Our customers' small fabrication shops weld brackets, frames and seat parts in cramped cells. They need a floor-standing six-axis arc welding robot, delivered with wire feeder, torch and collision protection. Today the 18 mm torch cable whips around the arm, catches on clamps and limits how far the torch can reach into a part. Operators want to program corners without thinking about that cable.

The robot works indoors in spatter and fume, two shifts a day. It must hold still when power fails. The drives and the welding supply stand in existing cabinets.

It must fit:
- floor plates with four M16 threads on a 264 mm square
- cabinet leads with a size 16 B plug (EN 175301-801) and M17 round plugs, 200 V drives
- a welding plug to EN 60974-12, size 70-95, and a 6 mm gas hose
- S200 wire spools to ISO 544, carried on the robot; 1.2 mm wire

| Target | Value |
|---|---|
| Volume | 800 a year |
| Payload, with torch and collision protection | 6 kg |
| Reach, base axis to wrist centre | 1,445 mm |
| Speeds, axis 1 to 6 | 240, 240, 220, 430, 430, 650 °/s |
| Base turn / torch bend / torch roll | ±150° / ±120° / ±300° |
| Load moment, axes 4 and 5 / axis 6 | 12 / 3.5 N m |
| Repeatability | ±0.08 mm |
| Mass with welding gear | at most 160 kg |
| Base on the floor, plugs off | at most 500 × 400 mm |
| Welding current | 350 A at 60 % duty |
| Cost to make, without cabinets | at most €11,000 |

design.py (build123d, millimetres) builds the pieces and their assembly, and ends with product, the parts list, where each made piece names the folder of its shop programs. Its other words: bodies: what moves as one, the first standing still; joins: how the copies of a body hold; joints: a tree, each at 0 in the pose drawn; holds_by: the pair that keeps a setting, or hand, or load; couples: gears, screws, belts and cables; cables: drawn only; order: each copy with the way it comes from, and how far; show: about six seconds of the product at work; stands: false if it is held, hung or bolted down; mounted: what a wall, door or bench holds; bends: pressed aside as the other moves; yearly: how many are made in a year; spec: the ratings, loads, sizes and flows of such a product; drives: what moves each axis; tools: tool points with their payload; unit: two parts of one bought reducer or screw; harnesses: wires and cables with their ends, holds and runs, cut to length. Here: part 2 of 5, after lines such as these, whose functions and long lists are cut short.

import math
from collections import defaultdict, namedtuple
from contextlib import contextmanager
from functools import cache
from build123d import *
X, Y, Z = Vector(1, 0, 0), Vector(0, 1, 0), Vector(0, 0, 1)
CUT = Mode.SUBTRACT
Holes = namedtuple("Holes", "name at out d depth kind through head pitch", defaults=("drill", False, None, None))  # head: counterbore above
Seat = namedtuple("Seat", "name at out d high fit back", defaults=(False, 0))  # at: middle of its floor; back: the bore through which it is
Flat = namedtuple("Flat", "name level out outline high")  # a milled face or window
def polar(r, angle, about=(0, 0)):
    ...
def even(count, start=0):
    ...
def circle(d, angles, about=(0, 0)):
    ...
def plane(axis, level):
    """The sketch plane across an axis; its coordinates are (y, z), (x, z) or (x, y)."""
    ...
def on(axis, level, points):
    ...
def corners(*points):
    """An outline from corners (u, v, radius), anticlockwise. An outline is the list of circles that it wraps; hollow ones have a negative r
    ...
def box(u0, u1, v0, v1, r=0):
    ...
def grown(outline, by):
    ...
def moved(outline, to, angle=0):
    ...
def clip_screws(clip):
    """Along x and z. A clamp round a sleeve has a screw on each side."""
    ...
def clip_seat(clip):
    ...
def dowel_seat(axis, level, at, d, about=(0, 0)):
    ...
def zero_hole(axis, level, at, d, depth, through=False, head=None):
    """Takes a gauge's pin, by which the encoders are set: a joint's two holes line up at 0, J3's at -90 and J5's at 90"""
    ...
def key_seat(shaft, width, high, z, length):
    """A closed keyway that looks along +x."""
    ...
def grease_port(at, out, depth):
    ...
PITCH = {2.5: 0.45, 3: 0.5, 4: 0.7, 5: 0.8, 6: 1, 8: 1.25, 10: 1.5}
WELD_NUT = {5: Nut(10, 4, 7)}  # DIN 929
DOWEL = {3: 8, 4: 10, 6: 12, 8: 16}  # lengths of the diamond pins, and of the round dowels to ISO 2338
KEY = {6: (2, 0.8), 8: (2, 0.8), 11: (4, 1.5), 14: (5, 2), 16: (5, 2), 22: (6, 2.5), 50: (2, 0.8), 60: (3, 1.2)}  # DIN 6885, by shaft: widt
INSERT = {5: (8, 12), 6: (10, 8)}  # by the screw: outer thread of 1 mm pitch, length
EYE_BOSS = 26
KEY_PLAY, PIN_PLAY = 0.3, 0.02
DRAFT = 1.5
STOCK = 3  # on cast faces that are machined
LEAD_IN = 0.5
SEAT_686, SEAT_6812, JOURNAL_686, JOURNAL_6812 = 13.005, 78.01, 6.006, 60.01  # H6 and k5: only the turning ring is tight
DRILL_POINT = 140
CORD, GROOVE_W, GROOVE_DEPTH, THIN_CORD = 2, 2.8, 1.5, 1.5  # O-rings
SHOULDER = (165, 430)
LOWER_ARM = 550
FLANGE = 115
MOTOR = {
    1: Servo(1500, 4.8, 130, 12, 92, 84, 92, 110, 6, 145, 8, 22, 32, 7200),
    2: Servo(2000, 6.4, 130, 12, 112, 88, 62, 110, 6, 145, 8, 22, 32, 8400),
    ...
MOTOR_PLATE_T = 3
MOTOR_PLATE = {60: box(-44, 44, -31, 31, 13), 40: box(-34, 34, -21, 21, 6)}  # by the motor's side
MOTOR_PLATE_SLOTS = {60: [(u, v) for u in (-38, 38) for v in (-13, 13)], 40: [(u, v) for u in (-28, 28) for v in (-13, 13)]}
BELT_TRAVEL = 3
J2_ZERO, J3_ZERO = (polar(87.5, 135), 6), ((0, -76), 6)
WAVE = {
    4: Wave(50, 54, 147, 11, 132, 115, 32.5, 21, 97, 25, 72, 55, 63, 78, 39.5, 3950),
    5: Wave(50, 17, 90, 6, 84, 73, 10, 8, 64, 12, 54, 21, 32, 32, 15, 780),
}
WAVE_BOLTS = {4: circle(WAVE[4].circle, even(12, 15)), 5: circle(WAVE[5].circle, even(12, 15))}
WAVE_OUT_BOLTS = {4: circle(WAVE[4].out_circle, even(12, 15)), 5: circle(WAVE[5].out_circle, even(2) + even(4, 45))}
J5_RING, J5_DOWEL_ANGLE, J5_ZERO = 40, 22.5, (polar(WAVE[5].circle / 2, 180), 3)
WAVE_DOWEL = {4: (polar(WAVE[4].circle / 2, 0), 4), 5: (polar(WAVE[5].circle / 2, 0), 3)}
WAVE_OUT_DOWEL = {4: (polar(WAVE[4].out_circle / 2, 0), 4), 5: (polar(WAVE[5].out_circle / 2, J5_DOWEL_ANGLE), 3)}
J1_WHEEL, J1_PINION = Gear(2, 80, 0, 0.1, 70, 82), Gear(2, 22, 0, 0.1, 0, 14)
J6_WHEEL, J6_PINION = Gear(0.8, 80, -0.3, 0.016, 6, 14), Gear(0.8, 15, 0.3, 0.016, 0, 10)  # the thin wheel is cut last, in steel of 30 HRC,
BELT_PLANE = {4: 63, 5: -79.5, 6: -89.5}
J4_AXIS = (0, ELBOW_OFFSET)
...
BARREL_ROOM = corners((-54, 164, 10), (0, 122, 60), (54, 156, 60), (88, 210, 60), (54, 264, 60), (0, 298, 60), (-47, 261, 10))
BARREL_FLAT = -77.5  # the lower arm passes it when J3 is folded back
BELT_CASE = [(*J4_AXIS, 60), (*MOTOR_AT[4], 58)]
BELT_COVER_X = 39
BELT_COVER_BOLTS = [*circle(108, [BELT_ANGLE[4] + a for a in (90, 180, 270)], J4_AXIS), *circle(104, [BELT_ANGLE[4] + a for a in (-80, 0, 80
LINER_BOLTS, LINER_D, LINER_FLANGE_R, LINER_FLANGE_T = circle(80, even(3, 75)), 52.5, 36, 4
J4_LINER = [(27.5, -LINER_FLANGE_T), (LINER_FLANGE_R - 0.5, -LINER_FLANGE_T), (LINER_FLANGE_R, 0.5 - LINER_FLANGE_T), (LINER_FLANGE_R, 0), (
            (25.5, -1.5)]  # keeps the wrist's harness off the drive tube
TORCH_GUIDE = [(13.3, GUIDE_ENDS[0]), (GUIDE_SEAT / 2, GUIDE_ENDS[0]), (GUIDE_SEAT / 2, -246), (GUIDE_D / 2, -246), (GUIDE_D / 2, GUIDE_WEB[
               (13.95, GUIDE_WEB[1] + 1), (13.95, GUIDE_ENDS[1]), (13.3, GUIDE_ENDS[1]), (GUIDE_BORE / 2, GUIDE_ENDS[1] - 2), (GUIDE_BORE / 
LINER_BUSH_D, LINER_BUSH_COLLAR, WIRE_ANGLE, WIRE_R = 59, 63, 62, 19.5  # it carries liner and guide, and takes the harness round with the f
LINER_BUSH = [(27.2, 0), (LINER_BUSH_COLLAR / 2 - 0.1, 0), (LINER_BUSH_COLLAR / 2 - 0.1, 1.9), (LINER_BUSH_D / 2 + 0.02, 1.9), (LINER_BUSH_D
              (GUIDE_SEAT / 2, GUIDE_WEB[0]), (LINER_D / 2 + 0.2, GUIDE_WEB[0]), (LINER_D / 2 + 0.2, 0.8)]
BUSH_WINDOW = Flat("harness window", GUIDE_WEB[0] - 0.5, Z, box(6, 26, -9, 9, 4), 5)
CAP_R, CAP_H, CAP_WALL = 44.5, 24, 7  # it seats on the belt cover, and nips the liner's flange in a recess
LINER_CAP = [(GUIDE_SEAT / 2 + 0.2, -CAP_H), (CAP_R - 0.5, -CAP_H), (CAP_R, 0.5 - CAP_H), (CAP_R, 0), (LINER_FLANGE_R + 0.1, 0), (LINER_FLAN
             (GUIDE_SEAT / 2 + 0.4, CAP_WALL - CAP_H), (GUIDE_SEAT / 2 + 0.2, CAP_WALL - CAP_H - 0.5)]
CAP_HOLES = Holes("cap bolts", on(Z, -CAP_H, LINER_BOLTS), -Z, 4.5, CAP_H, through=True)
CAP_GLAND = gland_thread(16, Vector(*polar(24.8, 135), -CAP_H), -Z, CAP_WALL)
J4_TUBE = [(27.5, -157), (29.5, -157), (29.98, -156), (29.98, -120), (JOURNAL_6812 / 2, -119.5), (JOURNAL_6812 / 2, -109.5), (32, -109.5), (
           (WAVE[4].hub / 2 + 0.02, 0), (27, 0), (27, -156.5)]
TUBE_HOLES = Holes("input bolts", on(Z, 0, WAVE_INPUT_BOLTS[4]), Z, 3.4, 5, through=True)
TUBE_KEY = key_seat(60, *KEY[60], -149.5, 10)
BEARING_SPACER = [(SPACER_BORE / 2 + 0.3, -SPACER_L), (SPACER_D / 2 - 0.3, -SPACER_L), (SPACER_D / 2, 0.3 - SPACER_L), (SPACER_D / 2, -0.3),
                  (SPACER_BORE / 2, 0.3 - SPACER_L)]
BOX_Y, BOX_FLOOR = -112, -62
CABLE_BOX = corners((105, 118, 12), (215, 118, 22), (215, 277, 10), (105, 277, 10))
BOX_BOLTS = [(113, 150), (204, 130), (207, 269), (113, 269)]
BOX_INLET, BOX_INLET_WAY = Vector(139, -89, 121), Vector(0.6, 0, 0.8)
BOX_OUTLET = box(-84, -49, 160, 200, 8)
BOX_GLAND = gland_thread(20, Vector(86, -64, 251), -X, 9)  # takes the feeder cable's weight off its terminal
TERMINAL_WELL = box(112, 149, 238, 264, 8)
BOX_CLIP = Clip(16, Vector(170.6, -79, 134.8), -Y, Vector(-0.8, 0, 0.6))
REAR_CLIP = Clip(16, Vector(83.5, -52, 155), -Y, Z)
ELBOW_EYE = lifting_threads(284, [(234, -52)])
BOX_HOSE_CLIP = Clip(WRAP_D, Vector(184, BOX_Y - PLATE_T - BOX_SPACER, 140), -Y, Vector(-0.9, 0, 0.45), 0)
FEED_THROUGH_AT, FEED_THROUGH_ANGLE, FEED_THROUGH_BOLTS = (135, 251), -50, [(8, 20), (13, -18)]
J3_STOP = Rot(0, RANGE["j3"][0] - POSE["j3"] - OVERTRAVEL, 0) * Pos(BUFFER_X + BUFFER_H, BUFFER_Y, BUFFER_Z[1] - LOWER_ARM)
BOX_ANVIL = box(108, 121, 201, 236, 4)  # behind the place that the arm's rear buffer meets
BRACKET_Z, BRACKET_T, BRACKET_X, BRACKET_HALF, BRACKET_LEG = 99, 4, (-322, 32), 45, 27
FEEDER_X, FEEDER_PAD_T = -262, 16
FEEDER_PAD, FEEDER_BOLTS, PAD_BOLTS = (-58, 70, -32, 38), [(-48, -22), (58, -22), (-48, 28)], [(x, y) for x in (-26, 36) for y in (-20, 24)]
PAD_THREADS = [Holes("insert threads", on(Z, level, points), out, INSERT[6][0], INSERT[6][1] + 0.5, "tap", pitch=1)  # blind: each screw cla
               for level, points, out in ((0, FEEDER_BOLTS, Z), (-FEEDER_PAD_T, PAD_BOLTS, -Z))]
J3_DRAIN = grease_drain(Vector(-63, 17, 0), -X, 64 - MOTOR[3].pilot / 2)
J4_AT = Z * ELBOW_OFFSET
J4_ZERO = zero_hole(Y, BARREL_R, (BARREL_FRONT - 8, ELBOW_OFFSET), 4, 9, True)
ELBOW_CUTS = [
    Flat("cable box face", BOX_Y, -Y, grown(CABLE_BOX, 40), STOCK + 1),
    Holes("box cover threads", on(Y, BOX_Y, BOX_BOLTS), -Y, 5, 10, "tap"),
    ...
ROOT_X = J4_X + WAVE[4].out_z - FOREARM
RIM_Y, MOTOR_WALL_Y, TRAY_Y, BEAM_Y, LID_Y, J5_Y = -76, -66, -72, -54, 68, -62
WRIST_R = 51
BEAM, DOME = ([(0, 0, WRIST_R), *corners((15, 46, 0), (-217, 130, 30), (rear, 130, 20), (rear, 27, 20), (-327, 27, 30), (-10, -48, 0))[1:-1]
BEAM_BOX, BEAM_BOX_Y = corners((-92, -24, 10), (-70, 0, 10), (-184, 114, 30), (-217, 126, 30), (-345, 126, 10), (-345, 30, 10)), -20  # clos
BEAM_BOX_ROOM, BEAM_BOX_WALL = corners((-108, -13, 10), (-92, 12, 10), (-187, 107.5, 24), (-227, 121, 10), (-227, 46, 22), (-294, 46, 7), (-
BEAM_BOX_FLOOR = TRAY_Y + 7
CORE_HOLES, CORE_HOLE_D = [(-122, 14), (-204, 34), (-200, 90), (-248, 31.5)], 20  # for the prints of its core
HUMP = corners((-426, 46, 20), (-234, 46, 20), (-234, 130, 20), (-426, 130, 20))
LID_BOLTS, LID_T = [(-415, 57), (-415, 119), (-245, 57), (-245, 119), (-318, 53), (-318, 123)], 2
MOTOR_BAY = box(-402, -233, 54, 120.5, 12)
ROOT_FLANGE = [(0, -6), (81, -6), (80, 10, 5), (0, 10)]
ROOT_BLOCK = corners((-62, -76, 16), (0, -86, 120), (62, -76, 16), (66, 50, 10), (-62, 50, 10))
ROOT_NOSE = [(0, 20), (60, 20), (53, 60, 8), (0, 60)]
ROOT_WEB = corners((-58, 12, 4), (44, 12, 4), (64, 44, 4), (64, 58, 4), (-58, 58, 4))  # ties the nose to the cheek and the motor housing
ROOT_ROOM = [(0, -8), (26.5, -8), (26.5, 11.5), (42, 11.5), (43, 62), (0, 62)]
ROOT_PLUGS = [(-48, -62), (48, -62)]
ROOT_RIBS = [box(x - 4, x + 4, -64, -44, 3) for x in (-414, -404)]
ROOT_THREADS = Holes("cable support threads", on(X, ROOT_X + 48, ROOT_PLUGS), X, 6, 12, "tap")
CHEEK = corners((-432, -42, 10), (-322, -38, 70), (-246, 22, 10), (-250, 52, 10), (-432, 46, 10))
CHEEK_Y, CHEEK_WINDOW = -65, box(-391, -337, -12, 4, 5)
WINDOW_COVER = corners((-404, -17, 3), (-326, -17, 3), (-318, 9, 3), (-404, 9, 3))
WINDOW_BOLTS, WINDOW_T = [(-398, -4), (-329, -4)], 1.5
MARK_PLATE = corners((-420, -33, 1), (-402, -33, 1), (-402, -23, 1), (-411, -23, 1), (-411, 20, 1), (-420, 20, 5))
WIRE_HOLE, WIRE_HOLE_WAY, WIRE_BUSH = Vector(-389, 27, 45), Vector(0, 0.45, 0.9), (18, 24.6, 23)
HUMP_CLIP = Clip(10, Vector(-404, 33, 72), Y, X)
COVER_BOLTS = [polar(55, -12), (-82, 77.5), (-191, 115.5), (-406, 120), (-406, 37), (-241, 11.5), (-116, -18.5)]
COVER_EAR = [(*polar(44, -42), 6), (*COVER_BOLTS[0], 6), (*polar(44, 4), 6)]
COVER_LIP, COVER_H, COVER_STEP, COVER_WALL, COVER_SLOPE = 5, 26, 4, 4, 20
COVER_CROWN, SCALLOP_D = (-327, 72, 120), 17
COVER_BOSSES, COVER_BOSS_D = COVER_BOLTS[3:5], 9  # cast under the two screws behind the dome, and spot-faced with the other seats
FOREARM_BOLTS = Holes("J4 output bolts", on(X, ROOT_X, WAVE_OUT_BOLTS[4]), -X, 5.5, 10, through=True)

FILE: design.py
FOREARM_CUTS = [
    Flat("cover face", RIM_Y, -Y, grown(BEAM, 4), 8),
    Flat("ear face", RIM_Y, -Y, grown(COVER_EAR, 5), STOCK + 1),
    Flat("motor plate face", MOTOR_WALL_Y, -Y, MOTOR_BAY, 11),
    Seat("J5 flange seat", Y * J5_Y, -Y, WAVE[5].od + 1, 15),
    Seat("J5 pilot", Y * (BEAM_Y + 1), -Y, WAVE[5].body, BEAM_Y + 1 - J5_Y, True),
    Holes("J5 flange threads", on(Y, J5_Y, WAVE_BOLTS[5]), -Y, 3, BEAM_Y - J5_Y, "tap", True),
    dowel_seat(-Y, J5_Y, *WAVE_DOWEL[5]),
    zero_hole(-Y, J5_Y, *J5_ZERO, BEAM_Y - J5_Y + 1, True),
    Holes("cover threads", on(Y, RIM_Y, COVER_BOLTS), -Y, 4, 9, "tap"),
    Holes("motor plate threads", on(Y, MOTOR_WALL_Y, MOTOR_PLATE_BOLTS[5] + MOTOR_PLATE_BOLTS[6]), -Y, 4, 9, "tap", True),
    Holes("window cover threads", on(Y, CHEEK_Y, WINDOW_BOLTS), -Y, 3, 6, "tap"),
    Flat("lid face", LID_Y, Y, box(-450, -210, 44, 154, 12), STOCK + 1),
    Holes("lid threads", on(Y, LID_Y, LID_BOLTS), Y, 4, 9.5, "tap"),
    clip_seat(HUMP_CLIP),
    zero_hole(Y, 80.5, (ROOT_X + 2, 0), 4, 4.5),
    Seat("root face", X * (ROOT_X - 3), -X, 176, STOCK + 1),
    Seat("J4 output pilot", X * ROOT_X, -X, WAVE[4].out_d, 3, True),
    Seat("liner bush collar", X * (ROOT_X + 2), -X, LINER_BUSH_COLLAR, 2),
    Seat("liner bush seat", X * (ROOT_X + 13), -X, LINER_BUSH_D, 11, True),
    FOREARM_BOLTS,
    dowel_seat(-X, ROOT_X, *WAVE_OUT_DOWEL[4]),
    Seat("bolt face", X * (ROOT_X + 9), X, 82, 4, back=LINER_BUSH_D),
]

# ---- Wrist, about the wrist centre, with the flange toward -z
WRIST_Y = (-52, -21)
J5_OUT_Y = J5_Y + WAVE[5].out_z
PINION_Y = -J6_WHEEL.module * (J6_WHEEL.teeth + J6_PINION.teeth) / 2
WRIST_TOP, WRIST_BOTTOM, J6_BEARING_Z, PINION_Z, GEAR_CHAMBER_Z = -35, -62, -70, -52, -41
WRIST_BLOCK = [(0, 0, 49), (-31, -47, 5), (31, -47, 5)]
WRIST_BORE = 45
CLAMP_GAP = 0.2  # the housing bolts clamp the J6 bearing, also the narrowest of its tolerance
HOUSING_BOLTS = circle(87, even(8, 22.5))
PINION_BEARINGS, QUILL_BEARINGS = (-24, -40), (0, 22)
WRIST_BOLTS = Holes("J5 output bolts", on(Y, -27, WAVE_OUT_BOLTS[5]), Y, 4.5, 23, through=True, head=(8, 7))
WRIST_PLUG = Holes("grease port", [Vector(0, PINION_Y, 54)], Z, 18, 12.5, "tap", head=(26, 4), pitch=1.5)
WRIST_DRAIN = grease_port(Vector(47, 0, -50), X, 12.5)
WRIST_GUARD_THREADS = Holes("spatter guard threads", on(Z, WRIST_BOTTOM + CLAMP_GAP, [(x, -47.5) for x in (-20, 20)]), -Z, 3, 8, "tap")
WRIST_RIBS = [box(x - 5, x + 5, -50, -36, 3) for x in (-34, 34)]
J6_RING, J6_GLAND = 80, (82.3, 2)  # an O-ring on each side of the housing joint seals on the bearing's outer ring, which must be in one piece and have no grease groove
SHIM = (11, 13, 0.5)  # behind a bearing: in the quill it sets the bevel pinion, in the sleeve it takes up the end float
SLEEVE_OD, SLEEVE_THROW, SLEEVE_TOP = 16, 0.1, -17.5  # turning the sleeve moves the J6 pinion into its gear, until the tightest tooth just runs free
SLEEVE_SHIM = (14, SLEEVE_OD - 0.05, 0.5)  # under the sleeve: it lifts shaft, bearings and bevel wheel as one, to the wheel's mounting distance
SLEEVE_FOOT = GEAR_CHAMBER_Z + SLEEVE_SHIM[2]
SLEEVE_BORE = [(6.8, SLEEVE_TOP), (SEAT_686 / 2, SLEEVE_TOP - 0.3), (SEAT_686 / 2, PINION_BEARINGS[0] - SHIM[2]), (5.5, PINION_BEARINGS[0] - SHIM[2]), (5.5, PINION_BEARINGS[1] + 5), (SEAT_686 / 2, PINION_BEARINGS[1] + 5),
               (SEAT_686 / 2, SLEEVE_FOOT + 0.3), (6.8, SLEEVE_FOOT)]
SLEEVE_SLOT = Flat("spanner slot", SLEEVE_TOP - 1.2, Z, [(0, y, 1.5) for y in (-10, 10)], 2)
SLEEVE_LOCK = Holes("sleeve lock", [Vector(SLEEVE_THROW, WRIST_Y[1], -28)], Y, 5, 9.5, "tap", True)
WRIST_CUTS = [
    Flat("J5 face", WRIST_Y[0], -Y, box(-95, 95, -105, 100, 40), STOCK + 1),
    Seat("J5 output pilot", Y * J5_OUT_Y, -Y, WAVE[5].out_d, 2, True),
    Seat("bevel chamber", Y * -24.5, -Y, 36, 26),
    dowel_seat(-Y, J5_OUT_Y, polar(WAVE[5].out_circle / 2, -J5_DOWEL_ANGLE), WAVE_OUT_DOWEL[5][1]),
    zero_hole(-Y, WRIST_Y[0], *J5_ZERO, 5),
    Flat("housing face", WRIST_BOTTOM + CLAMP_GAP, -Z, box(-95, 95, -100, 95, 40), STOCK + 1),
    Seat("O-ring gland", Z * (WRIST_BOTTOM + CLAMP_GAP + J6_GLAND[1]), -Z, *J6_GLAND),
    Seat("J6 bearing pilot", Z * (J6_BEARING_Z + 13), -Z, 80, 3 - CLAMP_GAP, True),
    Seat("gear chamber", Z * GEAR_CHAMBER_Z, -Z, 70, 17),
    Seat("upper seal seat", Z * (WRIST_TOP - 2), -Z, 58, 4, True),
    Seat("cable way", Z * (WRIST_TOP + 1), -Z, 49, 4),
    Holes("grease way", [Vector(-13, -30, GEAR_CHAMBER_Z)], -Z, 4, 32, through=True),
    Holes("housing threads", on(Z, WRIST_BOTTOM + CLAMP_GAP, HOUSING_BOLTS), -Z, 3, 8, "tap"),
    WRIST_GUARD_THREADS,
    Seat("sleeve way", Vector(0, PINION_Y, -15), Z, 16.5, 73),
    Seat("pinion pocket", Vector(SLEEVE_THROW, PINION_Y, PINION_Z - 1), Z, 15, 38),
    Seat("sleeve seat", Vector(SLEEVE_THROW, PINION_Y, GEAR_CHAMBER_Z), Z, SLEEVE_OD, 26, True),
    WRIST_PLUG,
    WRIST_DRAIN,
    WRIST_BOLTS,
]
J6_SEAT_DEPTH = WRIST_BOTTOM - J6_BEARING_Z
J6_HOUSING = [(36.5, -35), (46.5, -35), (47.5, -34), (47.5, -0.5), (47, 0), (J6_GLAND[0] / 2, 0), (J6_GLAND[0] / 2, -J6_GLAND[1]), (40.3, -J6_GLAND[1]), (40, -J6_GLAND[1] - 0.3), (40, -J6_SEAT_DEPTH), (34.5, -J6_SEAT_DEPTH),
              (34.5, -26.5), (36, -26.5), (36, -34)]
J6_HOUSING_BOLTS = Holes("housing bolts", on(Z, -19, HOUSING_BOLTS), -Z, 3.2, 19, through=True, head=(6, 17))
J6_HOUSING_ZERO, TOOL_FLANGE_ZERO = zero_hole(-X, -47.5, (0, -29), 4, 5), zero_hole(-X, -38, (0, 12), 4, 4)
FLANGE_LINER = [(21.5, 0), (23.8, 0), (23.8, 1.9), (22.35, 1.9), (22.35, 79.5), (21.85, 80), (21.2, 80), (20.5, 78.5), (20.5, 1)]  # the torch cable slides on it
FLANGE_TRACK, FLANGE_SEAT, FLANGE_TOP_TRACK = 58, 50.004, 48  # bearing and gear share one ground seat
FLANGE_THREAD, FLANGE_RELIEF = (50, 1, 73, 68.5), (48.4, 66.5)  # size, pitch, from, to; a ring nut clamps gear and inner ring on the shoulder
FLANGE_SHOULDER = FLANGE + J6_BEARING_Z
TOOL_FLANGE = [(23.9, 0), (33.5, 0), (34, 0.5), (34, 7), (37.5, 7), (38, 7.5), (38, 16), (37.5, 16.5), (FLANGE_TRACK / 2, 16.5), (FLANGE_TRACK / 2, FLANGE_SHOULDER - 1), (28.5, FLANGE_SHOULDER), (FLANGE_SEAT / 2, FLANGE_SHOULDER),
               (FLANGE_SEAT / 2, FLANGE_RELIEF[1]), (FLANGE_THREAD[0] / 2, FLANGE_RELIEF[1] + 0.5), (FLANGE_THREAD[0] / 2, FLANGE_THREAD[2] - 0.4), (FLANGE_TOP_TRACK / 2, FLANGE_THREAD[2] + 0.5), (FLANGE_TOP_TRACK / 2, 77.8), (23.6, 79), (22.8, 79),
               (WRIST_BORE / 2, 78.7), (WRIST_BORE / 2, 2), (23.9, 2)]
FLANGE_KEY = key_seat(50, *KEY[50], 62.2, 8)
TOOL_BOLTS, TOOL_DOWELS, SENSOR_BOLTS = circle(57, even(4)), circle(57, even(2, 25)), circle(63, even(4, 50))
TOOL_FLANGE_CUTS = [Holes("tool threads", on(Z, 0, TOOL_BOLTS), -Z, 5, 10, "tap"), Holes("dowel holes", on(Z, 0, TOOL_DOWELS), -Z, 4, DOWEL[4] / 2, "ream")]
RING_NUT_D, RING_NUT_H, RING_NUT_Z = 56, 5.5, 9.5  # it lies in the gear, and is set with threadlocker
RING_NUT = [(25.3, 0), (RING_NUT_D / 2 - 0.3, 0), (RING_NUT_D / 2, 0.3), (RING_NUT_D / 2, RING_NUT_H), (FLANGE_THREAD[0] / 2, RING_NUT_H), (FLANGE_THREAD[0] / 2, 0.3)]
RING_NUT_SLOTS = [Flat("spanner slot", RING_NUT_H - 1.2, Z, moved([(22, 0, 2.2), (31, 0, 2.2)], (0, 0), angle), 2) for angle in even(4)]
J6_GEAR = [(25.5, 0), (28.5, 0), (29, 0.5), (29, J6_WHEEL.z0), (32.56, J6_WHEEL.z0), (32.56, J6_WHEEL.z1), (RING_NUT_D / 2 + 0.3, J6_WHEEL.z1), (RING_NUT_D / 2 + 0.3, RING_NUT_Z), (25.3, RING_NUT_Z), (25, RING_NUT_Z - 0.3), (25, 0.5)]
CROSS_PIN, CROSS_PIN_L = 2, 10
BEVEL_PIN_AT, BEVEL_HUB, BEVEL_BACK = (15, 13), (18.5, 17), 19  # from the apex: pinion, wheel
J6_PINION_SHAFT = [(0, 0), (7.04, 0), (7.04, 10), (4, 10), (4, 12), (JOURNAL_686 / 2, 12), (JOURNAL_686 / 2, 45.5), (2.5, 46), (0, 46)]
QUILL_SEAT, QUILL_D = 26, 25.97  # a slip fit for retaining compound, so that no press bears on the J5 unit's rollers
QUILL = [(7, -5), (12.7, -5), (QUILL_D / 2, -4.7), (QUILL_D / 2, 2.5), (12.5, 3), (8, 3), (8, 26.7), (7.7, 27), (6.8, 27), (SEAT_686 / 2, 26.7), (SEAT_686 / 2, 22), (6, 22), (6, 17), (5.5, 17), (5.5, 5 + SHIM[2]), (SEAT_686 / 2, 5 + SHIM[2]),
         (SEAT_686 / 2, 0.3), (7, -0.2)]
QUILL_Y = -57
CROSS_SHAFT = [(0, -7.5), (2.5, -7.5), (JOURNAL_686 / 2, -7), (JOURNAL_686 / 2, 37), (2.5, 37.5), (0, 37.5)]
CROSS_SHAFT_KEY = key_seat(6, *KEY[6], QUILL_Y - BELT_PLANE[6] - 0.5, 8)
CROSS_SHAFT_PIN, PINION_SHAFT_PIN = (Holes("pin hole", [Vector(3, 0, z)], X, CROSS_PIN, 6, through=True) for z in (BEVEL_PIN_AT[0] - BEVEL_BACK, -PINION_Z - BEVEL_PIN_AT[1]))
J1_PINION_BLANK = [(11.5, 0), (24, 0), (24, 14), (18, 14), (18, 24.5), (17.5, 25), (11.5, 25), (11, 24.5), (11, 0.5)]
J1_PINION_SCREW = Holes("set screw", [Vector(-18, 0, 19.5)], -X, 5, 7.4, "tap", True)

# ---- Torch, about the tool flange
INSULATOR_H = 32
INSULATOR = [(20.5, -INSULATOR_H), (37.5, -INSULATOR_H), (38, 0.5 - INSULATOR_H), (38, 6.5), (34.6, 6.5), (34.1, 6), (34.1, 0), (20, 0), (20, 0.5 - INSULATOR_H)]
INSULATOR_BOLTS = Holes("flange bolts", on(Z, -12, TOOL_BOLTS), -Z, 5.5, 12, through=True, head=(10, INSULATOR_H - 11))
INSERT_THREADS = Holes("insert threads", on(Z, -INSULATOR_H, SENSOR_BOLTS), -Z, INSERT[5][0], INSERT[5][1] + 2, "tap", pitch=1)
INSULATOR_CUTS = [INSULATOR_BOLTS, INSERT_THREADS, dowel_seat(-Z, -INSULATOR_H, TOOL_DOWELS[0], 4), Holes("holes for the flange's dowels", on(Z, 0, TOOL_DOWELS), Z, 4, 6, "ream")]
SENSOR_FLANGE, SENSOR_PIVOT, SENSOR_TILT, HOLDER_BALL, SWIVEL_BALL, NECK_SEAT = 14, -14, 5, 22, 13, -38  # a knock tilts the torch's holder against its springs and opens the switch
SENSOR = [(18.3, -62), (24, -62), (27, -56), (27, -43), (32, -43), (34, -SENSOR_FLANGE), (38, -SENSOR_FLANGE, 1), (38, 0, 1), (19.98, 0), (19.98, 3), (14, 3), (14, -3), (25, -3), (25, -28), (20, -28), (20, -50), (18.3, -58)]
SENSOR_SEAT = [(17, -28), (25, -28), (25, -3), (17, -3)]  # insulates the housing from the welding current
TORCH_HOLDER = [(2.5, -20), (2.5, NECK_SEAT), (7.01, NECK_SEAT), (7.01, -45), (8.15, -45), (8.15, -47), (7.01, -47), (7.01, -115), (7.5, -116), (14, -116), (14, -81), (19, -81), (19, -68), (14, -68), (14, -20)]
NECK_RING_Z, NECK_CLAMP, HOLDER_SLIT = -46, (12.5, -74.5), (3.06, -54)  # the neck's key runs in the slit, and the screw draws it shut
SWIVEL = [(0, SENSOR_PIVOT), (8, SENSOR_PIVOT), (8, 0), (12, 0), (12, 26, 2), (0, 26)]  # passes wire, current and gas, and stays with the cable as the flange turns
BOOT_Z = -INSULATOR_H - 43
BOOT_INSIDE = [(25.6, 0), (25.6, -19), (23, -24), (22, -40), (13.3, -54), (13.3, -73), (7.2, -73), (7.2, -75)]  # stretched on by 5 %
BOOT_OUTSIDE = [(16, -75, 1.5), (16.5, -56), (19, -54, 1), (18.5, -50), (21.5, -48, 1), (24.5, -40), (29, -37.5, 0.6), (25.5, -34), (25.5, -32), (29.5, -29.5, 0.6), (26, -27), (26, -24), (29.5, -21, 1.5), (29.5, 0)]
NECK_D, NECK_WALL, NECK_Z, NECK_STRAIGHT, NECK_R, NECK_BEND, NECK_END = 14, 3, NECK_SEAT - INSULATOR_H, 121, 70, 31, 23
NECK_SLEEVE, NECK_CLAMPED, SLEEVE_LAP, WIRE_LINER, NOZZLE_Z = (13.7, 15.2), 78, 3, (1.6, 4), -20  # bore and outside; the sleeve laps over the nozzle's insulator
NECK_KEY = key_seat(NECK_D, 3, 1.5, -66, 10)
TIP_HOLDER = [(2.5, -50), (4.45, -50), (4.75, -49.7), (4.75, -36), (5, -35.5), (5, -10.5), (6, -9.7), (6, -3), (5.2, -3), (5.2, -1), (7, -1), (7, 0), (3.95, 0), (3.95, 9.5), (3.5, 10), (2.5, 10)]
NOZZLE_FERRULE = [(7.5, NOZZLE_Z), (8, NOZZLE_Z), (8, -SLEEVE_LAP - 0.2), (7.8, -SLEEVE_LAP), (7.5, -SLEEVE_LAP)]
NOZZLE_INSULATOR = [(5.15, -35), (6.3, -35), (7, -34.3), (7, NOZZLE_Z), (7.51, NOZZLE_Z), (7.51, -SLEEVE_LAP), (7, -SLEEVE_LAP), (7, -1.3), (6.7, -1), (6, -1), (6, -11), (5.15, -11)]  # keeps ferrule and nozzle dead
TIP_THREAD, INSULATOR_THREAD, NOZZLE_THREAD = (6, 1, -50, -40.5), (12, 1, -10.5, -3), (14, 1, -35, NOZZLE_Z)  # size, pitch, from, to
NOZZLE_TAPPED, NOZZLE_GROOVE, TIP_STUD, WIRE_HOLE_D = 17, (-22, -20), (8, 2), 1.4
GAS_HOLES = Holes("gas holes", [Vector(4.75, 0, -38)], X, 2.5, 9.5, through=True)
CONTACT_TIP = [(WIRE_HOLE_D / 2, -30), (2.4, -30), (4, -8), (4, 0), (2.3, 0), (2.3, TIP_STUD[1]), (3, TIP_STUD[1]), (3, 7.3), (2.3, TIP_STUD[0]), (1.25, TIP_STUD[0]), (1.25, -19), (WIRE_HOLE_D / 2, -19.3)]  # M6, for 1.2 mm wire
NOZZLE = [(6.5, -57), (7.5, -57), (8, -38), (8, NOZZLE_GROOVE[0]), (7.5, NOZZLE_GROOVE[0]), (7.5, NOZZLE_GROOVE[1]), (8, NOZZLE_GROOVE[1]), (8, 0), (6.5, 0)]
TORCH_CABLE_D = 18


# ================================================================ features


def arcs(outline):
    """The arcs (start, end, centre, signed radius) of an outline; straight lines join them."""
    normals = []
    for (u0, v0, r0), (u1, v1, r1) in zip(outline, outline[1:] + outline[:1]):
        angle = math.atan2(v1 - v0, u1 - u0) - math.acos((r0 - r1) / math.hypot(u1 - u0, v1 - v0))
        normals.append(Vector(math.cos(angle), math.sin(angle)))
    return [(Vector(u, v) + a * r, Vector(u, v) + b * r, Vector(u, v), r) for (u, v, r), a, b in zip(outline, normals[-1:] + normals[:-1], normals)]


def sketch(outline):
    if len(outline) == 1:
        return Face(Wire.make_circle(outline[0][2], Plane(outline[0][:2])))
    edges, bends = [], arcs(outline)
    for (start, end, centre, r), following in zip(bends, bends[1:] + bends[:1]):
        if r:
            edges.append(Edge.make_tangent_arc(start, Z.cross(start - centre) / r, end))
        edges.append(Edge.make_line(end, following[0]))
    return Face(Wire(edges))


def prism(outline, axis, start, end, draft=0, edge=0, to=None):
    """An outline drawn out along an axis; it narrows by the draft, or to a second outline, and its far rim has the radius edge."""
    first = plane(axis, start) * sketch(outline)
    if draft or to:
        last = plane(axis, end) * sketch(to or grown(outline, -abs(end - start) * math.tan(math.radians(draft))))
        solid = Solid.make_loft([first.outer_wire(), last.outer_wire()], ruled=True)
    else:
        solid = Solid.extrude(first, plane(axis, end).origin - plane(axis, start).origin)
    return solid.fillet(edge, [e for e in solid.edges() if abs(plane(axis, end).to_local_coords(e @ 0.5).Z) < 1e-4]) if edge else solid


def pad(outline, axis, start, end, draft=0, edge=0):
    add(prism(outline, axis, start, end, draft, edge))


def pocket(outline, axis, start, end, draft=0, edge=0):
    add(prism(outline, axis, start, end, draft, edge), mode=CUT)


def bosses(points, d, axis, start, end, draft=0, edge=0, mode=Mode.ADD):
    add([prism([(*p, d / 2)], axis, start, end, draft, edge) for p in points], mode=mode)


def pierce(points, d, axis, start, end):
    bosses(points, d, axis, start, end, mode=CUT)


def frame(at, z, x=None):
    x = x or (Z if z.X and z.Y else Y if z.X else X)
    return Plane(at, x_dir=x, z_dir=z).location


def revolved(profile, at=(0, 0, 0), axis=Z):
    """A profile of corners (radius, height[, fillet]) turned about an axis."""
    section = Plane.XZ * sketch(corners(*[(*p, 0)[:3] for p in profile]))
    return frame(at, axis) * Solid.revolve(section, 360, Axis.Z)


def turn(profile, at=(0, 0, 0), axis=Z, mode=Mode.ADD):
    add(revolved(profile, at, axis), mode=mode)


def band(d0, d1, z0, z1):
    return [(d0 / 2, z0), (d1 / 2, z0), (d1 / 2, z1), (d0 / 2, z1)]


def blend(part, radius):
    """Fillets the seam that the last feature left."""
    fillet(part.edges(Select.NEW), radius)


def rounded(solid, radius, axis=Axis.Y):
    """Breaks the rims of the faces that look along an axis."""
    return solid.fillet(radius, solid.faces().filter_by(axis).edges())


def point_length(d):
    return d / 2 / math.tan(math.radians(DRILL_POINT / 2))


def drilled(holes):
    """The drill's diameter and its depth at full diameter."""
    if holes.kind == "tap":
        pitch = holes.pitch or PITCH[holes.d]
        return round(holes.d - pitch + 0.01, 1), holes.depth + (3.5 if holes.through else 2) * pitch
    return (holes.d - (0.5 if holes.d > 13 else 0.2), holes.depth + 1) if holes.kind == "ream" else (holes.d, holes.depth + 0.15 * holes.through)


def removed(cut):
    """The solids that a machined feature takes away."""
    if isinstance(cut, Flat):
        return [prism(cut.outline, cut.out, cut.level, cut.level + cut.high * sum(cut.out))]
    r = cut.d / 2
    if isinstance(cut, Seat):
        mouth = [(r, cut.high - LEAD_IN), (r + LEAD_IN, cut.high), (r + LEAD_IN, cut.high + 0.2), (0, cut.high + 0.2)] if cut.fit and cut.d > 20 else [(r, cut.high), (0, cut.high)]
        return [revolved([(0, 0), (r, 0), *mouth], cut.at, cut.out)]
    d, depth = drilled(cut)
    full = depth - 1.5 * (cut.pitch or PITCH[cut.d]) if cut.kind == "tap" and cut.through else cut.depth
    profile = [(0, -depth - point_length(d)), (d / 2, -depth)] + ([(d / 2, -full), (r, -full)] if d < cut.d else [])
    profile += [(r, 0), (cut.head[0] / 2, 0), (cut.head[0] / 2, cut.head[1]), (0, cut.head[1])] if cut.head else [(r, 0.2), (0, 0.2)]
    return [revolved(profile, at, cut.out) for at in cut.at]


def machine(*cuts):
    if cuts:
        add([solid for cut in cuts for solid in removed(cut)], mode=CUT)


def turned_piece(profile, *cuts):
    with BuildPart() as piece:
        turn(profile)
        machine(*cuts)
    return piece.part


def flank(module, teeth, shift, backlash, count):
    """Radius and half angle of a 20 degree involute tooth, from its root to its tip."""
    pitch, pressure = module * teeth / 2, math.radians(20)
    base, root, tip = pitch * math.cos(pressure), pitch + module * (shift - 1.25), pitch + module * (shift + 1)
    at_base = (module * (math.pi / 2 + 2 * shift * math.tan(pressure)) - backlash) / (2 * pitch) + math.tan(pressure) - pressure
    radii = [max(base, root) + (tip - max(base, root)) * k / (count - 1) for k in range(count)]
    points = [(r, math.degrees(at_base - math.tan(math.acos(base / r)) + math.acos(base / r))) for r in radii]
    return [(root, points[0][1])] * (root < base) + points


def cut_teeth(gear):
    """Tooth gaps all round; a tooth is centred on +x."""
    side = [Vector(polar(r, 180 / gear.teeth - a)) for r, a in flank(*gear[:4], 3)]
    other, out = [Vector(p.X, -p.Y) for p in side], X * gear.module
    edges = [Edge.make_three_point_arc(*side[-3:]), Edge.make_three_point_arc(*other[-3:])]
    for line in (side[-3::-1] + other[:-2], [side[-1], side[-1] + out, other[-1] + out, other[-1]]):
        edges += [Edge.make_line(a, b) for a, b in zip(line, line[1:])]
    gap = Solid.extrude(Pos(0, 0, gear.z0) * Face(Wire(edges)), Z * (gear.z1 - gear.z0))
    with PolarLocations(0, gear.teeth, 180 / gear.teeth):
        add(gap, mode=CUT)


def keyway(shaft, z0, z1):
    width, high = KEY[shaft]
    pocket(box(0, shaft / 2 + high + KEY_PLAY, -width / 2, width / 2), Z, z0, z1)


def ring_groove(bore, z0, z1):
    turn(band(bore + CORD - GROOVE_W, bore + CORD + GROOVE_W, z0, z1), mode=CUT)


def flat_piece(outline, thickness, holes=(), windows=(), cuts=()):
    """A laser-cut plate; holes are (points, diameter)."""
    with BuildPart() as plate:
        pad(outline, Z, 0, thickness)
        for points, d in holes:
            pierce(points, d, Z, 0, thickness)
        for window in windows:
            pocket(window, Z, 0, thickness)
        machine(*cuts)
    return plate.part


# ================================================================ castings


def base_casting():
    with BuildPart() as base:
        turn(BASE_DRUM)
        pad(FEET, Z, -STOCK, FOOT_H, DRAFT, 5)
        blend(base, 8)
        pad(BASE_BOX, Z, -STOCK, BASE_BOX_H, 1, 4)
        blend(base, 6)
        pad([(-STOP_R, 0, 22), (-130, 0, 22)], Z, BASE_BOX_H - 4, STOP_Z - 3, DRAFT, 2)
        blend(base, 3)
        for room in base_rooms():
            add(room, mode=CUT)
        bosses([(-STOP_R, 0)], STOP_RING[0], Z, STOP_Z - 4, STOP_Z + 2, DRAFT)
        bosses([(-STOP_R, 0)], 40, Z, BASE_BOX_H - 6, STOP_Z - 41, DRAFT, 3)
        bosses([(at.Y, at.Z) for at in BASE_EARTH.at], 17, X, -145, BASE_EARTH.at[0].X - 2, DRAFT)
        turn(band(0, 21, 78, BASE_R - 5), Z * DRAIN_Z, DRAIN_OUT)  # round the drain way
    return base.part


def base_rooms():
    return [revolved(BASE_WELL), revolved(BASE_ROOM), prism(BASE_BOX_ROOM, X, BASE_REAR - 5, -149, edge=6), prism(BASE_PASSAGE, X, -160, -110)]


def make_base():
    with BuildPart() as base:
        add(base_casting())
        machine(*BASE_CUTS, *J1_DRAIN)
    return base.part

def turret_casting():
    with BuildPart() as turret:
        pad(COLUMN, Y, COLUMN_Y0, 31)
        fillet(turret.faces().filter_by(Axis.Y).sort_by(Axis.Y)[0].edges(), 4)
        fillet(turret.faces().filter_by(Axis.Y).sort_by(Axis.Y)[-1].edges(), 9)
        pad(BUTTRESS, Y, 20, BUTTRESS_Y, DRAFT, 3)
        blend(turret, 5)
        add(rounded(prism(GUSSET, Y, -5, 9), 4))
        blend(turret, 4)
        turn(TURRET_DISC)
        blend(turret, 6)
        pad(moved(MOTOR_PAD, SHOULDER), Y, 25, J2_MOTOR_Y + STOCK, DRAFT)
        blend(turret, 2)
        turn([(0, -30), (79, -30), (78, -9), (62, -9), (61, J2_Y - STOCK), (19, J2_Y - STOCK), (19, 19), (51, 19), (52, 40), (0, 40)], J2_AT, Y, CUT)
        pocket(COLUMN_ROOM, Y, BUTTRESS_Y + 1, -10, DRAFT, 5)
        pad(moved(MOTOR_PAD, MOTOR_AT[1]), Z, 154, J1_MOTOR_Z + STOCK, DRAFT)
        add(prism(DUCT, Y, -21, DUCT_Y - STOCK, 0.5) & prism(DUCT_PLAN, Z, 160, 290))  # cable duct
        pocket(DUCT_ROOM, Y, DUCT_Y - STOCK - 1, -106, DRAFT)
        pocket(DUCT_MOUTH, Y, -110, -55)
        pocket(DUCT_NOSE, Y, -110, -24, DRAFT, 4)
        pierce([COLUMN_EYE], COLUMN_EYE_D, Y, COLUMN_Y0 - 1, 0)
        pierce([DUCT_OUTLET], SLEEVE_HOLE, Z, 266, 290)
        bosses(DUCT_BOLTS, 15, Y, -100, DUCT_Y - STOCK)
        pad([(OUTLET_CLIP.at.X, OUTLET_CLIP.at.Z, 7), (136, 260, 7)], Y, -94, OUTLET_CLIP.at.Y - 2)
        add(J2_STOP * prism(STOP_PAD, X, 24, 0, DRAFT, 3))
        pad(TURRET_LUG, Z, DISC_Z0 + 2, STOP_Z + 3, DRAFT, 2)
        turn([(22, 165), (39, 165), (38, DISC_Z1 + 1.5), (22, DISC_Z1 + 1.5)])  # over the pipe's seal
        bosses([(at.X, at.Y) for at in TURRET_EYES.at], EYE_BOSS + 1, Z, 165, TURRET_EYES.at[0].Z + STOCK, DRAFT, 2)
        pad(DRUM_PAD, Z, SHOULDER[1] + DRUM_R - 6, SHOULDER[1] + DRUM_R + 5, 3, 1.5)
        pad(box(-104, -36, 75, 121, 8), Z, 165, J1_MOTOR_Z + STOCK, DRAFT)  # under the spool stand
        blend(turret, 2)
        bosses([(DUCT_CLIP.at.X, DUCT_CLIP.at.Y)], 18, Z, 170, DUCT_CLIP.at.Z + 2, DRAFT)
        bosses([(COLUMN_CLIP.at.X, COLUMN_CLIP.at.Z)], 15, Y, 70, COLUMN_CLIP.at.Y + 2)
    return turret.part


def make_turret():
    with BuildPart() as turret:
        add(turret_casting())
        machine(*TURRET_CUTS, *J2_DRAIN)
    return turret.part


def lower_arm_channel():
    with BuildPart() as channel:
        pad(ARM_CHANNEL_SIDE, Y, -155, -60, 1)
        pocket(grown(ARM_WAIST, ARM_WALL + STOCK), Y, -50, ARM_WAIST_Y - ARM_WALL, edge=8)
        add(prism(ARM_CHANNEL_FRONT, X, -120, 80), mode=Mode.INTERSECT)
        blend(channel, 6)
    return channel.part


def lower_arm_casting():
    with BuildPart() as arm:
        pad(ARM_SIDE, Y, -45, -145, 1)
        add(prism(ARM_FRONT, X, -120, 80), mode=Mode.INTERSECT)
        blend(arm, 3)
        add(lower_arm_channel(), mode=CUT)
        for z, r, (outer, inner), room in ((0, J2_HUB_R, J2_HUB_Y, 77), (LOWER_ARM, J3_HUB_R, J3_HUB_Y, 53)):
            bosses([(0, z)], 2 * r, Y, inner + STOCK, outer, DRAFT, 2)
            bosses([(0, z)], 2 * room, Y, inner + STOCK + 1, inner - 8, DRAFT, 3, CUT)
        pad([(0, -45, 13), (0, 0, 13)], Y, -64, -76, 5, 3)  # grease ribs
        blend(arm, 4)
        pad([(0, LOWER_ARM, 13), (0, LOWER_ARM + 34, 13)], Y, -68, -80, 5, 3)
        blend(arm, 4)
        pad(ARM_DECK, Y, ARM_OUTER + ARM_DECK_T, ARM_OUTER - STOCK)
        for window in ARM_WINDOWS + [[(at.X, at.Z, ARM_CORE_HOLE / 2)] for at in FIXTURE_HOLES.at]:
            pocket(window, Y, ARM_OUTER + ARM_DECK_T + 1, ARM_OUTER - STOCK - 1, DRAFT)
        bosses(ARM_COVER_BOLTS, 18, Y, -80 - ARM_WALL / 2, ARM_OUTER - STOCK)
        for at in [clip.at for clip in ARM_CLIPS] + ARM_EARTH.at:
            bosses([(at.X, at.Z)], 17, Y, -84, at.Y - 2, DRAFT)
        for z in BUFFER_Z:
            pad(moved(box(-16, 15, -16, 16, BUFFER_BOSS_EDGE + 1), (BUFFER_Y, z)), X, BUFFER_X + STOCK, 28, DRAFT, BUFFER_BOSS_EDGE)
            blend(arm, 3)
        pad(ARM_RIB, X, 44, 54, DRAFT, 2)
        for at, start in zip(REAR_BUFFERS, (-93, -52)):
            pad(moved(box(-16, 14, -16, 16, BUFFER_BOSS_EDGE + 1), (at.Y, at.Z)), X, start, at.X - STOCK, DRAFT, BUFFER_BOSS_EDGE)
        pocket(ARM_WAIST, Y, -70, ARM_WAIST_Y, edge=2)
        pocket(ARM_RELIEF, Y, -60, ARM_RELIEF_Y, DRAFT, 3)
        for mark in J3_HUB_PADS:
            pad(mark, Y, J3_HUB_Y[1] + STOCK, J3_HUB_Y[1] - 14, DRAFT, 1)
    return arm.part


def make_lower_arm():
    with BuildPart() as arm:
        add(lower_arm_casting())
        machine(*ARM_CUTS, FIXTURE_HOLES, *BUFFER_THREADS)
    return arm.part


def elbow_casting():
    with BuildPart() as elbow:
        turn([(0, 90), *BARREL[1:3], (0, BARREL_FRONT + STOCK)], J4_AT, X)
        add(prism(STRUT, Y, 0, -STRUT_Y, DRAFT, 3) + prism(STRUT, Y, 0, STRUT_Y, edge=3, to=STRUT_LEFT))
        blend(elbow, 8)
        bosses([(0, 0)], J3_MOTOR_PAD, Y, J3_MOTOR_Y - 1, J3_MOTOR_Y + STOCK, DRAFT)
        pocket(box(80, 108, 170, 250), Y, -90, BARREL_FLAT)
        pad(CABLE_BOX, Y, -20, BOX_Y - STOCK, 0.5)
        for recess in STRUT_POCKETS:
            for side in (-1, 1):
                pocket(recess, Y, side * (STRUT_Y + 1), side * 7, 3, 3)
        pad(BELT_CASE, X, BARREL_REAR - STOCK, 93, DRAFT, 3)
        add(J3_STOP * prism(box(-4, 40, -18, 18, 8), X, 42, 0, DRAFT, 3))
        pad(corners((92, 112, 0), (122, 112, 0), (122, 134, 0), (107, 134, 0)), Y, BUFFER_Y - 2, -6)  # blends the stop into the box
        pad(box(-31, 30, -29, 29, 6), Z, 84, BRACKET_Z + STOCK, DRAFT)
        pad([(0, -58, 9), (*J3_ZERO[0], 8)], Y, -14, 1 - STRUT_Y, DRAFT, 2)
        (eye,), (gland,) = ELBOW_EYE.at, BOX_GLAND.at
        pad([(eye.X, y, EYE_BOSS / 2 + 0.5) for y in (eye.Y, -20)], Z, 255, eye.Z + STOCK, DRAFT, 2)
        pad([(y, gland.Z, 13.4) for y in (gland.Y, -20)], X, 110, gland.X - STOCK)
        turn([(0, 70), (32, 70), *BARREL[:3:-1], (72, BARREL_FRONT + STOCK + 1), (0, BARREL_FRONT + STOCK + 1)], J4_AT, X, CUT)
        pocket(BARREL_ROOM, X, 226, 98, edge=6)
        pocket(grown(CABLE_BOX, -6), Y, BOX_Y - STOCK - 1, BOX_FLOOR, 1, 2)
        bosses(BOX_BOLTS, 13, Y, BOX_FLOOR + 2, BOX_Y - STOCK)
        pad(BOX_ANVIL, Y, BOX_FLOOR + 2, BOX_Y + 5, DRAFT, 2)
        turn(band(0, 36, -22, 18), BOX_INLET, BOX_INLET_WAY, CUT)
        pocket(BOX_OUTLET, X, 89, 146)
        pocket(TERMINAL_WELL, Y, BOX_FLOOR - 3, BOX_FLOOR + 7, DRAFT, 2)
        bosses([(BOX_CLIP.at.X, BOX_CLIP.at.Z)], 16, Y, BOX_FLOOR + 2, BOX_CLIP.at.Y - 2)
        pad(moved(box(-5, 12, -6, 4.5, 4), (REAR_CLIP.at.X, REAR_CLIP.at.Z)), Y, -5, REAR_CLIP.at.Y - 2)
        pocket(MOTOR_WINDOW[4], X, 70, 94)
        turn([(0, -36), (55, -36), (54, -17), (44, -17), (43, J3_Y - STOCK), (13, J3_Y - STOCK), (13, 15), (31, 15), (32, J3_MOTOR_Y + STOCK + 1), (0, J3_MOTOR_Y + STOCK + 1)], axis=Y, mode=CUT)
    return elbow.part


def make_elbow_housing():
    with BuildPart() as elbow:
        add(elbow_casting())
        machine(*ELBOW_CUTS, *J3_DRAIN, J4_ZERO)
    return elbow.part


def forearm_casting():
    with BuildPart() as arm:
        pad(ROOT_BLOCK, X, ROOT_X + 6, ROOT_X + 34, 3, 5)
        bosses(ROOT_PLUGS, 19, X, ROOT_X + 28, ROOT_X + 48, 3, 2)
        blend(arm, 4)
        turn(ROOT_NOSE, X * ROOT_X, X)
        blend(arm, 8)
        pad(CHEEK, Y, -44, CHEEK_Y, 5, 7)
        for rib in ROOT_RIBS:
            pad(rib, Y, -50, -68, 3, 1.5)
        turn(ROOT_FLANGE, X * ROOT_X, X)
        pad(grown(HUMP, -0.5), Y, -63, LID_Y + STOCK, 0.5)
        pad(ROOT_WEB, X, ROOT_X + 8, ROOT_X + 58.5, DRAFT)
        pad(BEAM, Y, RIM_Y - STOCK, BEAM_Y, 1, 4)
        pad(BEAM_BOX, Y, BEAM_Y - 1, BEAM_BOX_Y, 8, 4)
        pad(COVER_EAR, Y, RIM_Y - STOCK, RIM_Y + 13, 3, 3)
        turn(ROOT_ROOM, X * ROOT_X, X, CUT)
        pocket(grown(BEAM, -9), Y, RIM_Y - STOCK - 1, TRAY_Y, 2, 2)
        pocket(grown(MOTOR_BAY, -1), Y, TRAY_Y - 1, MOTOR_WALL_Y - 2, 2)
        pocket(grown(HUMP, -6), Y, LID_Y + STOCK + 1, MOTOR_WALL_Y + 9, edge=3)
        pocket(BEAM_BOX_ROOM, Y, BEAM_BOX_FLOOR, BEAM_BOX_Y - BEAM_BOX_WALL, 5, 3)
        pierce(CORE_HOLES, CORE_HOLE_D, Y, TRAY_Y - 1, BEAM_BOX_FLOOR + 1)
        bosses(LID_BOLTS, 10, Y, LID_Y + STOCK, LID_Y - 20, edge=3)
        for j in (5, 6):
            pocket(MOTOR_WINDOW[j], Y, -72, -50)
        pierce([(0, 0)], WAVE[5].body - 2 * STOCK, Y, -70, -50)
        bosses([(0, 0)], WAVE[5].od - 2 * STOCK, Y, RIM_Y - STOCK - 1, J5_Y - STOCK, 2, mode=CUT)
        turn(band(0, 24, -22, 16), WIRE_HOLE, WIRE_HOLE_WAY, CUT)
        pad(box(-424, -397, HUMP_CLIP.at.Z - 5.5, HUMP_CLIP.at.Z + 5.5, 5), Y, HUMP_CLIP.at.Y - 17, HUMP_CLIP.at.Y + 2)
        pocket(CHEEK_WINDOW, Y, CHEEK_Y - 2, -36)
    return arm.part


def make_forearm():
    with BuildPart() as arm:
        add(forearm_casting())
        machine(*FOREARM_CUTS, ROOT_THREADS)
    return arm.part


def cover_dome(inset, start, top, edge):
    """The forearm cover's outside or inside: sloped sides, and a raised crown over the motors."""
    low, high = (prism(grown(DOME, -inset - more), Z, start, top + step, COVER_SLOPE, edge) for more, step in ((0, 0), (0.3, COVER_STEP)))
    return low + (high & prism([COVER_CROWN], Z, top - 3, top + COVER_STEP + 1, 50))


def forearm_cover_shell():
    with BuildPart() as cover:
        pad(BEAM, Z, -2, COVER_LIP, DRAFT, 1)
        add(cover_dome(2, COVER_LIP - 1, COVER_H, 3))
        blend(cover, 1.5)
        pad(COVER_EAR, Z, -2, COVER_LIP + 2, DRAFT, 1)
        bosses(COVER_BOSSES, COVER_BOSS_D, Z, COVER_LIP - 1, COVER_LIP + 2, DRAFT, 1)
        bosses(COVER_BOLTS, SCALLOP_D, Z, COVER_LIP + 2.5, COVER_H + COVER_STEP + 1, -DRAFT, mode=CUT)
    return cover.part


def forearm_cover_room():
    return cover_dome(3.7, -3, COVER_H - COVER_WALL, 2).cut(*[prism([(*p, SCALLOP_D / 2 + COVER_WALL)], Z, -4, COVER_H + COVER_STEP) for p in COVER_BOLTS])


FOREARM_COVER_BOLTS = Holes("cover bolts", on(Z, COVER_LIP + 0.5, COVER_BOLTS), Z, 4.5, COVER_LIP + 0.5, through=True, head=(14, COVER_H))
FOREARM_COVER_CUTS = [Flat("rim", 0, -Z, grown(BEAM, 25), 3), FOREARM_COVER_BOLTS]


def make_forearm_cover():
    with BuildPart() as cover:
        add(forearm_cover_shell())
        add(forearm_cover_room(), mode=CUT)
        machine(*FOREARM_COVER_CUTS)
    return cover.part


BELT_COVER_H = BARREL_REAR - BELT_COVER_X
BELT_COVER_HOLES = Holes("cover bolts", on(X, -8, BELT_COVER_BOLTS), -X, 4.5, 8, through=True, head=(8, BELT_COVER_H))
BELT_COVER_CUTS = [
    Flat("rim", 0, X, grown(BELT_CASE, 40), 3),
    Seat("liner face", J4_AT - X * BELT_COVER_H, -X, 2 * CAP_R + 5, 3),
    Seat("liner bore", J4_AT - X * (BELT_COVER_H - 8), -X, LINER_D + 0.1, 8, True),
    Holes("liner threads", on(X, -BELT_COVER_H, moved(LINER_BOLTS, J4_AXIS)), -X, 4, 6, "tap", True),
    BELT_COVER_HOLES,
]


def belt_cover_shell():
    with BuildPart() as cover:
        pad(BELT_CASE, X, 2, 2 - BELT_COVER_H, 1, 5)
        bosses([J4_AXIS], 2 * CAP_R + 1, X, 3 - BELT_COVER_H, -BELT_COVER_H - 2, 5)
    return cover.part


def belt_cover_room():
    return prism(grown(BELT_CASE, -4.5), X, 3, 6 - BELT_COVER_H, 1, 3).cut(*[prism([(*p, 7)], X, 4, -BELT_COVER_H) for p in BELT_COVER_BOLTS])


def make_belt_cover():
    with BuildPart() as cover:
        add(belt_cover_shell())
        add(belt_cover_room(), mode=CUT)
        machine(*BELT_COVER_CUTS)
    return cover.part


def wrist_casting():
    with BuildPart() as wrist:
        bosses([(0, 0)], 2 * WRIST_R - 2, Y, WRIST_Y[0] - STOCK, WRIST_Y[1], DRAFT, 6)
        pad(WRIST_BLOCK, Z, WRIST_BOTTOM - STOCK, WRIST_TOP, DRAFT, 3)
        blend(wrist, 3)
        bosses([(0, PINION_Y)], 25, Z, 40, 56, DRAFT)
        blend(wrist, 2)
        for rib in WRIST_RIBS:
            pad(rib, Z, WRIST_BOTTOM - STOCK, WRIST_TOP + 1, DRAFT, 2)
    return wrist.part


def make_wrist_housing():
    with BuildPart() as wrist:
        add(wrist_casting())
        machine(*WRIST_CUTS, SLEEVE_LOCK)
    return wrist.part


# ================================================================ turned pieces


def make_cable_pipe():
    return turned_piece(J1_PIPE, PIPE_HOLES)


def make_j1_pinion():
    with BuildPart() as pinion:
        turn(J1_PINION_BLANK)
        cut_teeth(J1_PINION)
        keyway(MOTOR[1].shaft, 0, 25)
        machine(J1_PINION_SCREW)
    return pinion.part


def make_spool_spindle():
    return turned_piece(SPINDLE, SPINDLE_THREADS, KNOB_THREAD, BRAKE_PIN)


def make_spool_sleeve():
    return turned_piece(SPOOL_SLEEVE)


def make_brake_disc():
    return turned_piece(BRAKE_DISC, BRAKE_PIN_HOLE)


def make_brake_spring():
    wire, outside, fitted, _ = BRAKE_SPRING
    return turned_piece(band(outside - 2 * wire, outside, 0, fitted))


def make_conduit_post():
    return turned_piece(CONDUIT_POST, *CONDUIT_POST_CUTS)


def make_drive_tube():
    return turned_piece(J4_TUBE, TUBE_HOLES, TUBE_KEY)


def make_bearing_spacer():
    return turned_piece(BEARING_SPACER)


def make_cable_liner():
    return turned_piece(J4_LINER)


def make_liner_bush():
    return turned_piece(LINER_BUSH, BUSH_WINDOW)


def make_torch_guide():
    return turned_piece(TORCH_GUIDE)


def make_liner_cap():
    return turned_piece(LINER_CAP, CAP_HOLES, CAP_GLAND)


def make_quill():
    return turned_piece(QUILL)


def make_cross_shaft():
    return turned_piece(CROSS_SHAFT, CROSS_SHAFT_KEY, CROSS_SHAFT_PIN)


def make_eccentric_sleeve():
    with BuildPart() as sleeve:
        turn(band(0, SLEEVE_OD - 0.01, SLEEVE_FOOT, SLEEVE_TOP), X * SLEEVE_THROW)
        turn([(0, SLEEVE_FOOT), *SLEEVE_BORE[::-1], (0, SLEEVE_TOP)], mode=CUT)
        machine(SLEEVE_SLOT)
    return sleeve.part


def make_j6_pinion_shaft():
    with BuildPart() as shaft:
        turn(J6_PINION_SHAFT)
        cut_teeth(J6_PINION)
        machine(PINION_SHAFT_PIN)
    return shaft.part

def make_j6_gear():
    with BuildPart() as gear:
        turn(J6_GEAR)
        cut_teeth(J6_WHEEL)
        keyway(50, 0, RING_NUT_Z)
    return gear.part


def make_ring_nut():
    return turned_piece(RING_NUT, *RING_NUT_SLOTS)


def make_j6_bearing_housing():
    return turned_piece(J6_HOUSING, J6_HOUSING_BOLTS, J6_HOUSING_ZERO)


def make_tool_flange():
    with BuildPart() as flange:
        turn(TOOL_FLANGE)
        turn(band(FLANGE_RELIEF[0], FLANGE_TRACK, FLANGE_RELIEF[1], FLANGE_THREAD[3]), mode=CUT)
        machine(*TOOL_FLANGE_CUTS, TOOL_FLANGE_ZERO, FLANGE_KEY)
    return flange.part


def make_flange_liner():
    return turned_piece(FLANGE_LINER)


def make_insulator():
    return turned_piece(INSULATOR, *INSULATOR_CUTS)


def make_tip_holder():
    with BuildPart() as holder:
        turn(TIP_HOLDER)
        turn(band(0, TIP_THREAD[0], *TIP_THREAD[2:]), mode=CUT)
        machine(GAS_HOLES)
    return holder.part


def make_contact_tip():
    return turned_piece(CONTACT_TIP)


def make_gas_nozzle():
    with BuildPart() as nozzle:
        turn(NOZZLE)
        turn(band(0, NOZZLE_THREAD[0], -NOZZLE_TAPPED, 0), mode=CUT)
    return nozzle.part


# ================================================================ sheet, tube, rubber and board


COVER_NUTS = {
    "Duct cover": [(DUCT_HOSE_CLIP.at.X, DUCT_HOSE_CLIP.at.Z), *moved(TERMINAL_BOLTS, TERMINAL_AT)],
    "Arm cover": [p for clip in ARM_HOSE_CLIPS for p in clip_screws(clip)],
    "Box cover": [*clip_screws(BOX_HOSE_CLIP), *moved(FEED_THROUGH_BOLTS, FEED_THROUGH_AT, FEED_THROUGH_ANGLE)],
}


def motor_plate(side, motor):
    slots = [[(u - BELT_TRAVEL / 2, v, 2.25), (u + BELT_TRAVEL / 2, v, 2.25)] for u, v in MOTOR_PLATE_SLOTS[side]]
    return MOTOR_PLATE[side], MOTOR_PLATE_T, [([(0, 0)], motor.pilot + 0.3), (circle(motor.circle, even(4, 45)), motor.screw + 0.5)], slots, []


PLATES = {  # outline, thickness, holes, windows, drilled holes
    "connector_plate": (CONNECTOR_PLATE, PANEL_T, [(CONNECTOR_PLATE_BOLTS, 5.5), ([SIGNAL_AT, FEED_AT], SIGNAL_BODY + 0.3)], [moved(grown(POWER_BODY, 0.5), POWER_AT)],
                        [Holes("board holes", on(Z, PANEL_T, moved(BOARD_HOLES, BOARD_AT)), Z, 3.4, PANEL_T, through=True),
                         Holes("power socket threads", on(Z, PANEL_T, moved(POWER_BOLTS, POWER_AT)), Z, 4, PANEL_T, "tap", True),
                         Holes("round socket threads", on(Z, PANEL_T, moved(SIGNAL_BOLTS, SIGNAL_AT) + moved(SIGNAL_BOLTS, FEED_AT)), Z, 2.5, PANEL_T, "tap", True),
                         Holes("gas union thread", on(Z, PANEL_T, [GAS_AT]), Z, GAS_THREAD, PANEL_T, "tap", True, pitch=1),
                         Holes("battery holder thread", on(Z, PANEL_T, [CELL_AT]), Z, CELL_THREAD, PANEL_T, "tap", True, pitch=1)]),
    "base_cover": ([(0, 0, BASE_COVER_R)], BASE_COVER_T, [(BASE_COVER_BOLTS, 4.5)], [], []),
    "clip_tongue": (TONGUE, PANEL_T, [], [], [Holes("clip and bar threads", [BASE_CLIP.at - Z * TONGUE_Z, *on(Z, PANEL_T, moved(BAR_BOLTS, BAR_AT))], Z, 5, PANEL_T, "tap", True)]),
    "duct_cover": (DUCT_COVER, PLATE_T, [(DUCT_BOLTS, 5.5), (COVER_NUTS["Duct cover"], WELD_NUT[5].hole)], [], []),
    "arm_cover": (ARM_COVER, PLATE_T, [(ARM_COVER_BOLTS, 5.5), (COVER_NUTS["Arm cover"], WELD_NUT[5].hole)], [], []),
    "box_cover": (grown(CABLE_BOX, -1.5), PLATE_T, [(BOX_BOLTS, 5.5), ([FEED_THROUGH_AT], 20.5), (COVER_NUTS["Box cover"], WELD_NUT[5].hole)], [], []),
    "motor_lid": (grown(HUMP, -1.5), LID_T, [(LID_BOLTS, 4.5)], [], []),
    "window_cover": (WINDOW_COVER, WINDOW_T, [(WINDOW_BOLTS, 3.4)], [], []),
    "zero_mark_plate": (MARK_PLATE, WINDOW_T, [], [], []),
    "large_motor_plate": motor_plate(60, MOTOR[5]),
    "small_motor_plate": motor_plate(40, MOTOR[6]),
}


def make_connector_plate():
    return flat_piece(*PLATES["connector_plate"])


def make_base_cover():
    return flat_piece(*PLATES["base_cover"])


def make_clip_tongue():
    return flat_piece(*PLATES["clip_tongue"])


def make_duct_cover():
    return flat_piece(*PLATES["duct_cover"])


def make_arm_cover():
    return flat_piece(*PLATES["arm_cover"])


def make_box_cover():
    return flat_piece(*PLATES["box_cover"])


def make_motor_lid():
    return flat_piece(*PLATES["motor_lid"])


def make_window_cover():
    return flat_piece(*PLATES["window_cover"])


def make_zero_mark_plate():
    return flat_piece(*PLATES["zero_mark_plate"])


def make_large_motor_plate():
    return flat_piece(*PLATES["large_motor_plate"])


def make_small_motor_plate():
    return flat_piece(*PLATES["small_motor_plate"])


def make_feeder_insulator():
    with BuildPart() as block:
        pad(box(*FEEDER_PAD), Z, -FEEDER_PAD_T, 0)
        machine(*PAD_THREADS)
    return block.part


def make_battery_board():
    return flat_piece(BOARD, BOARD_T, [(BOARD_HOLES, 3.2)])
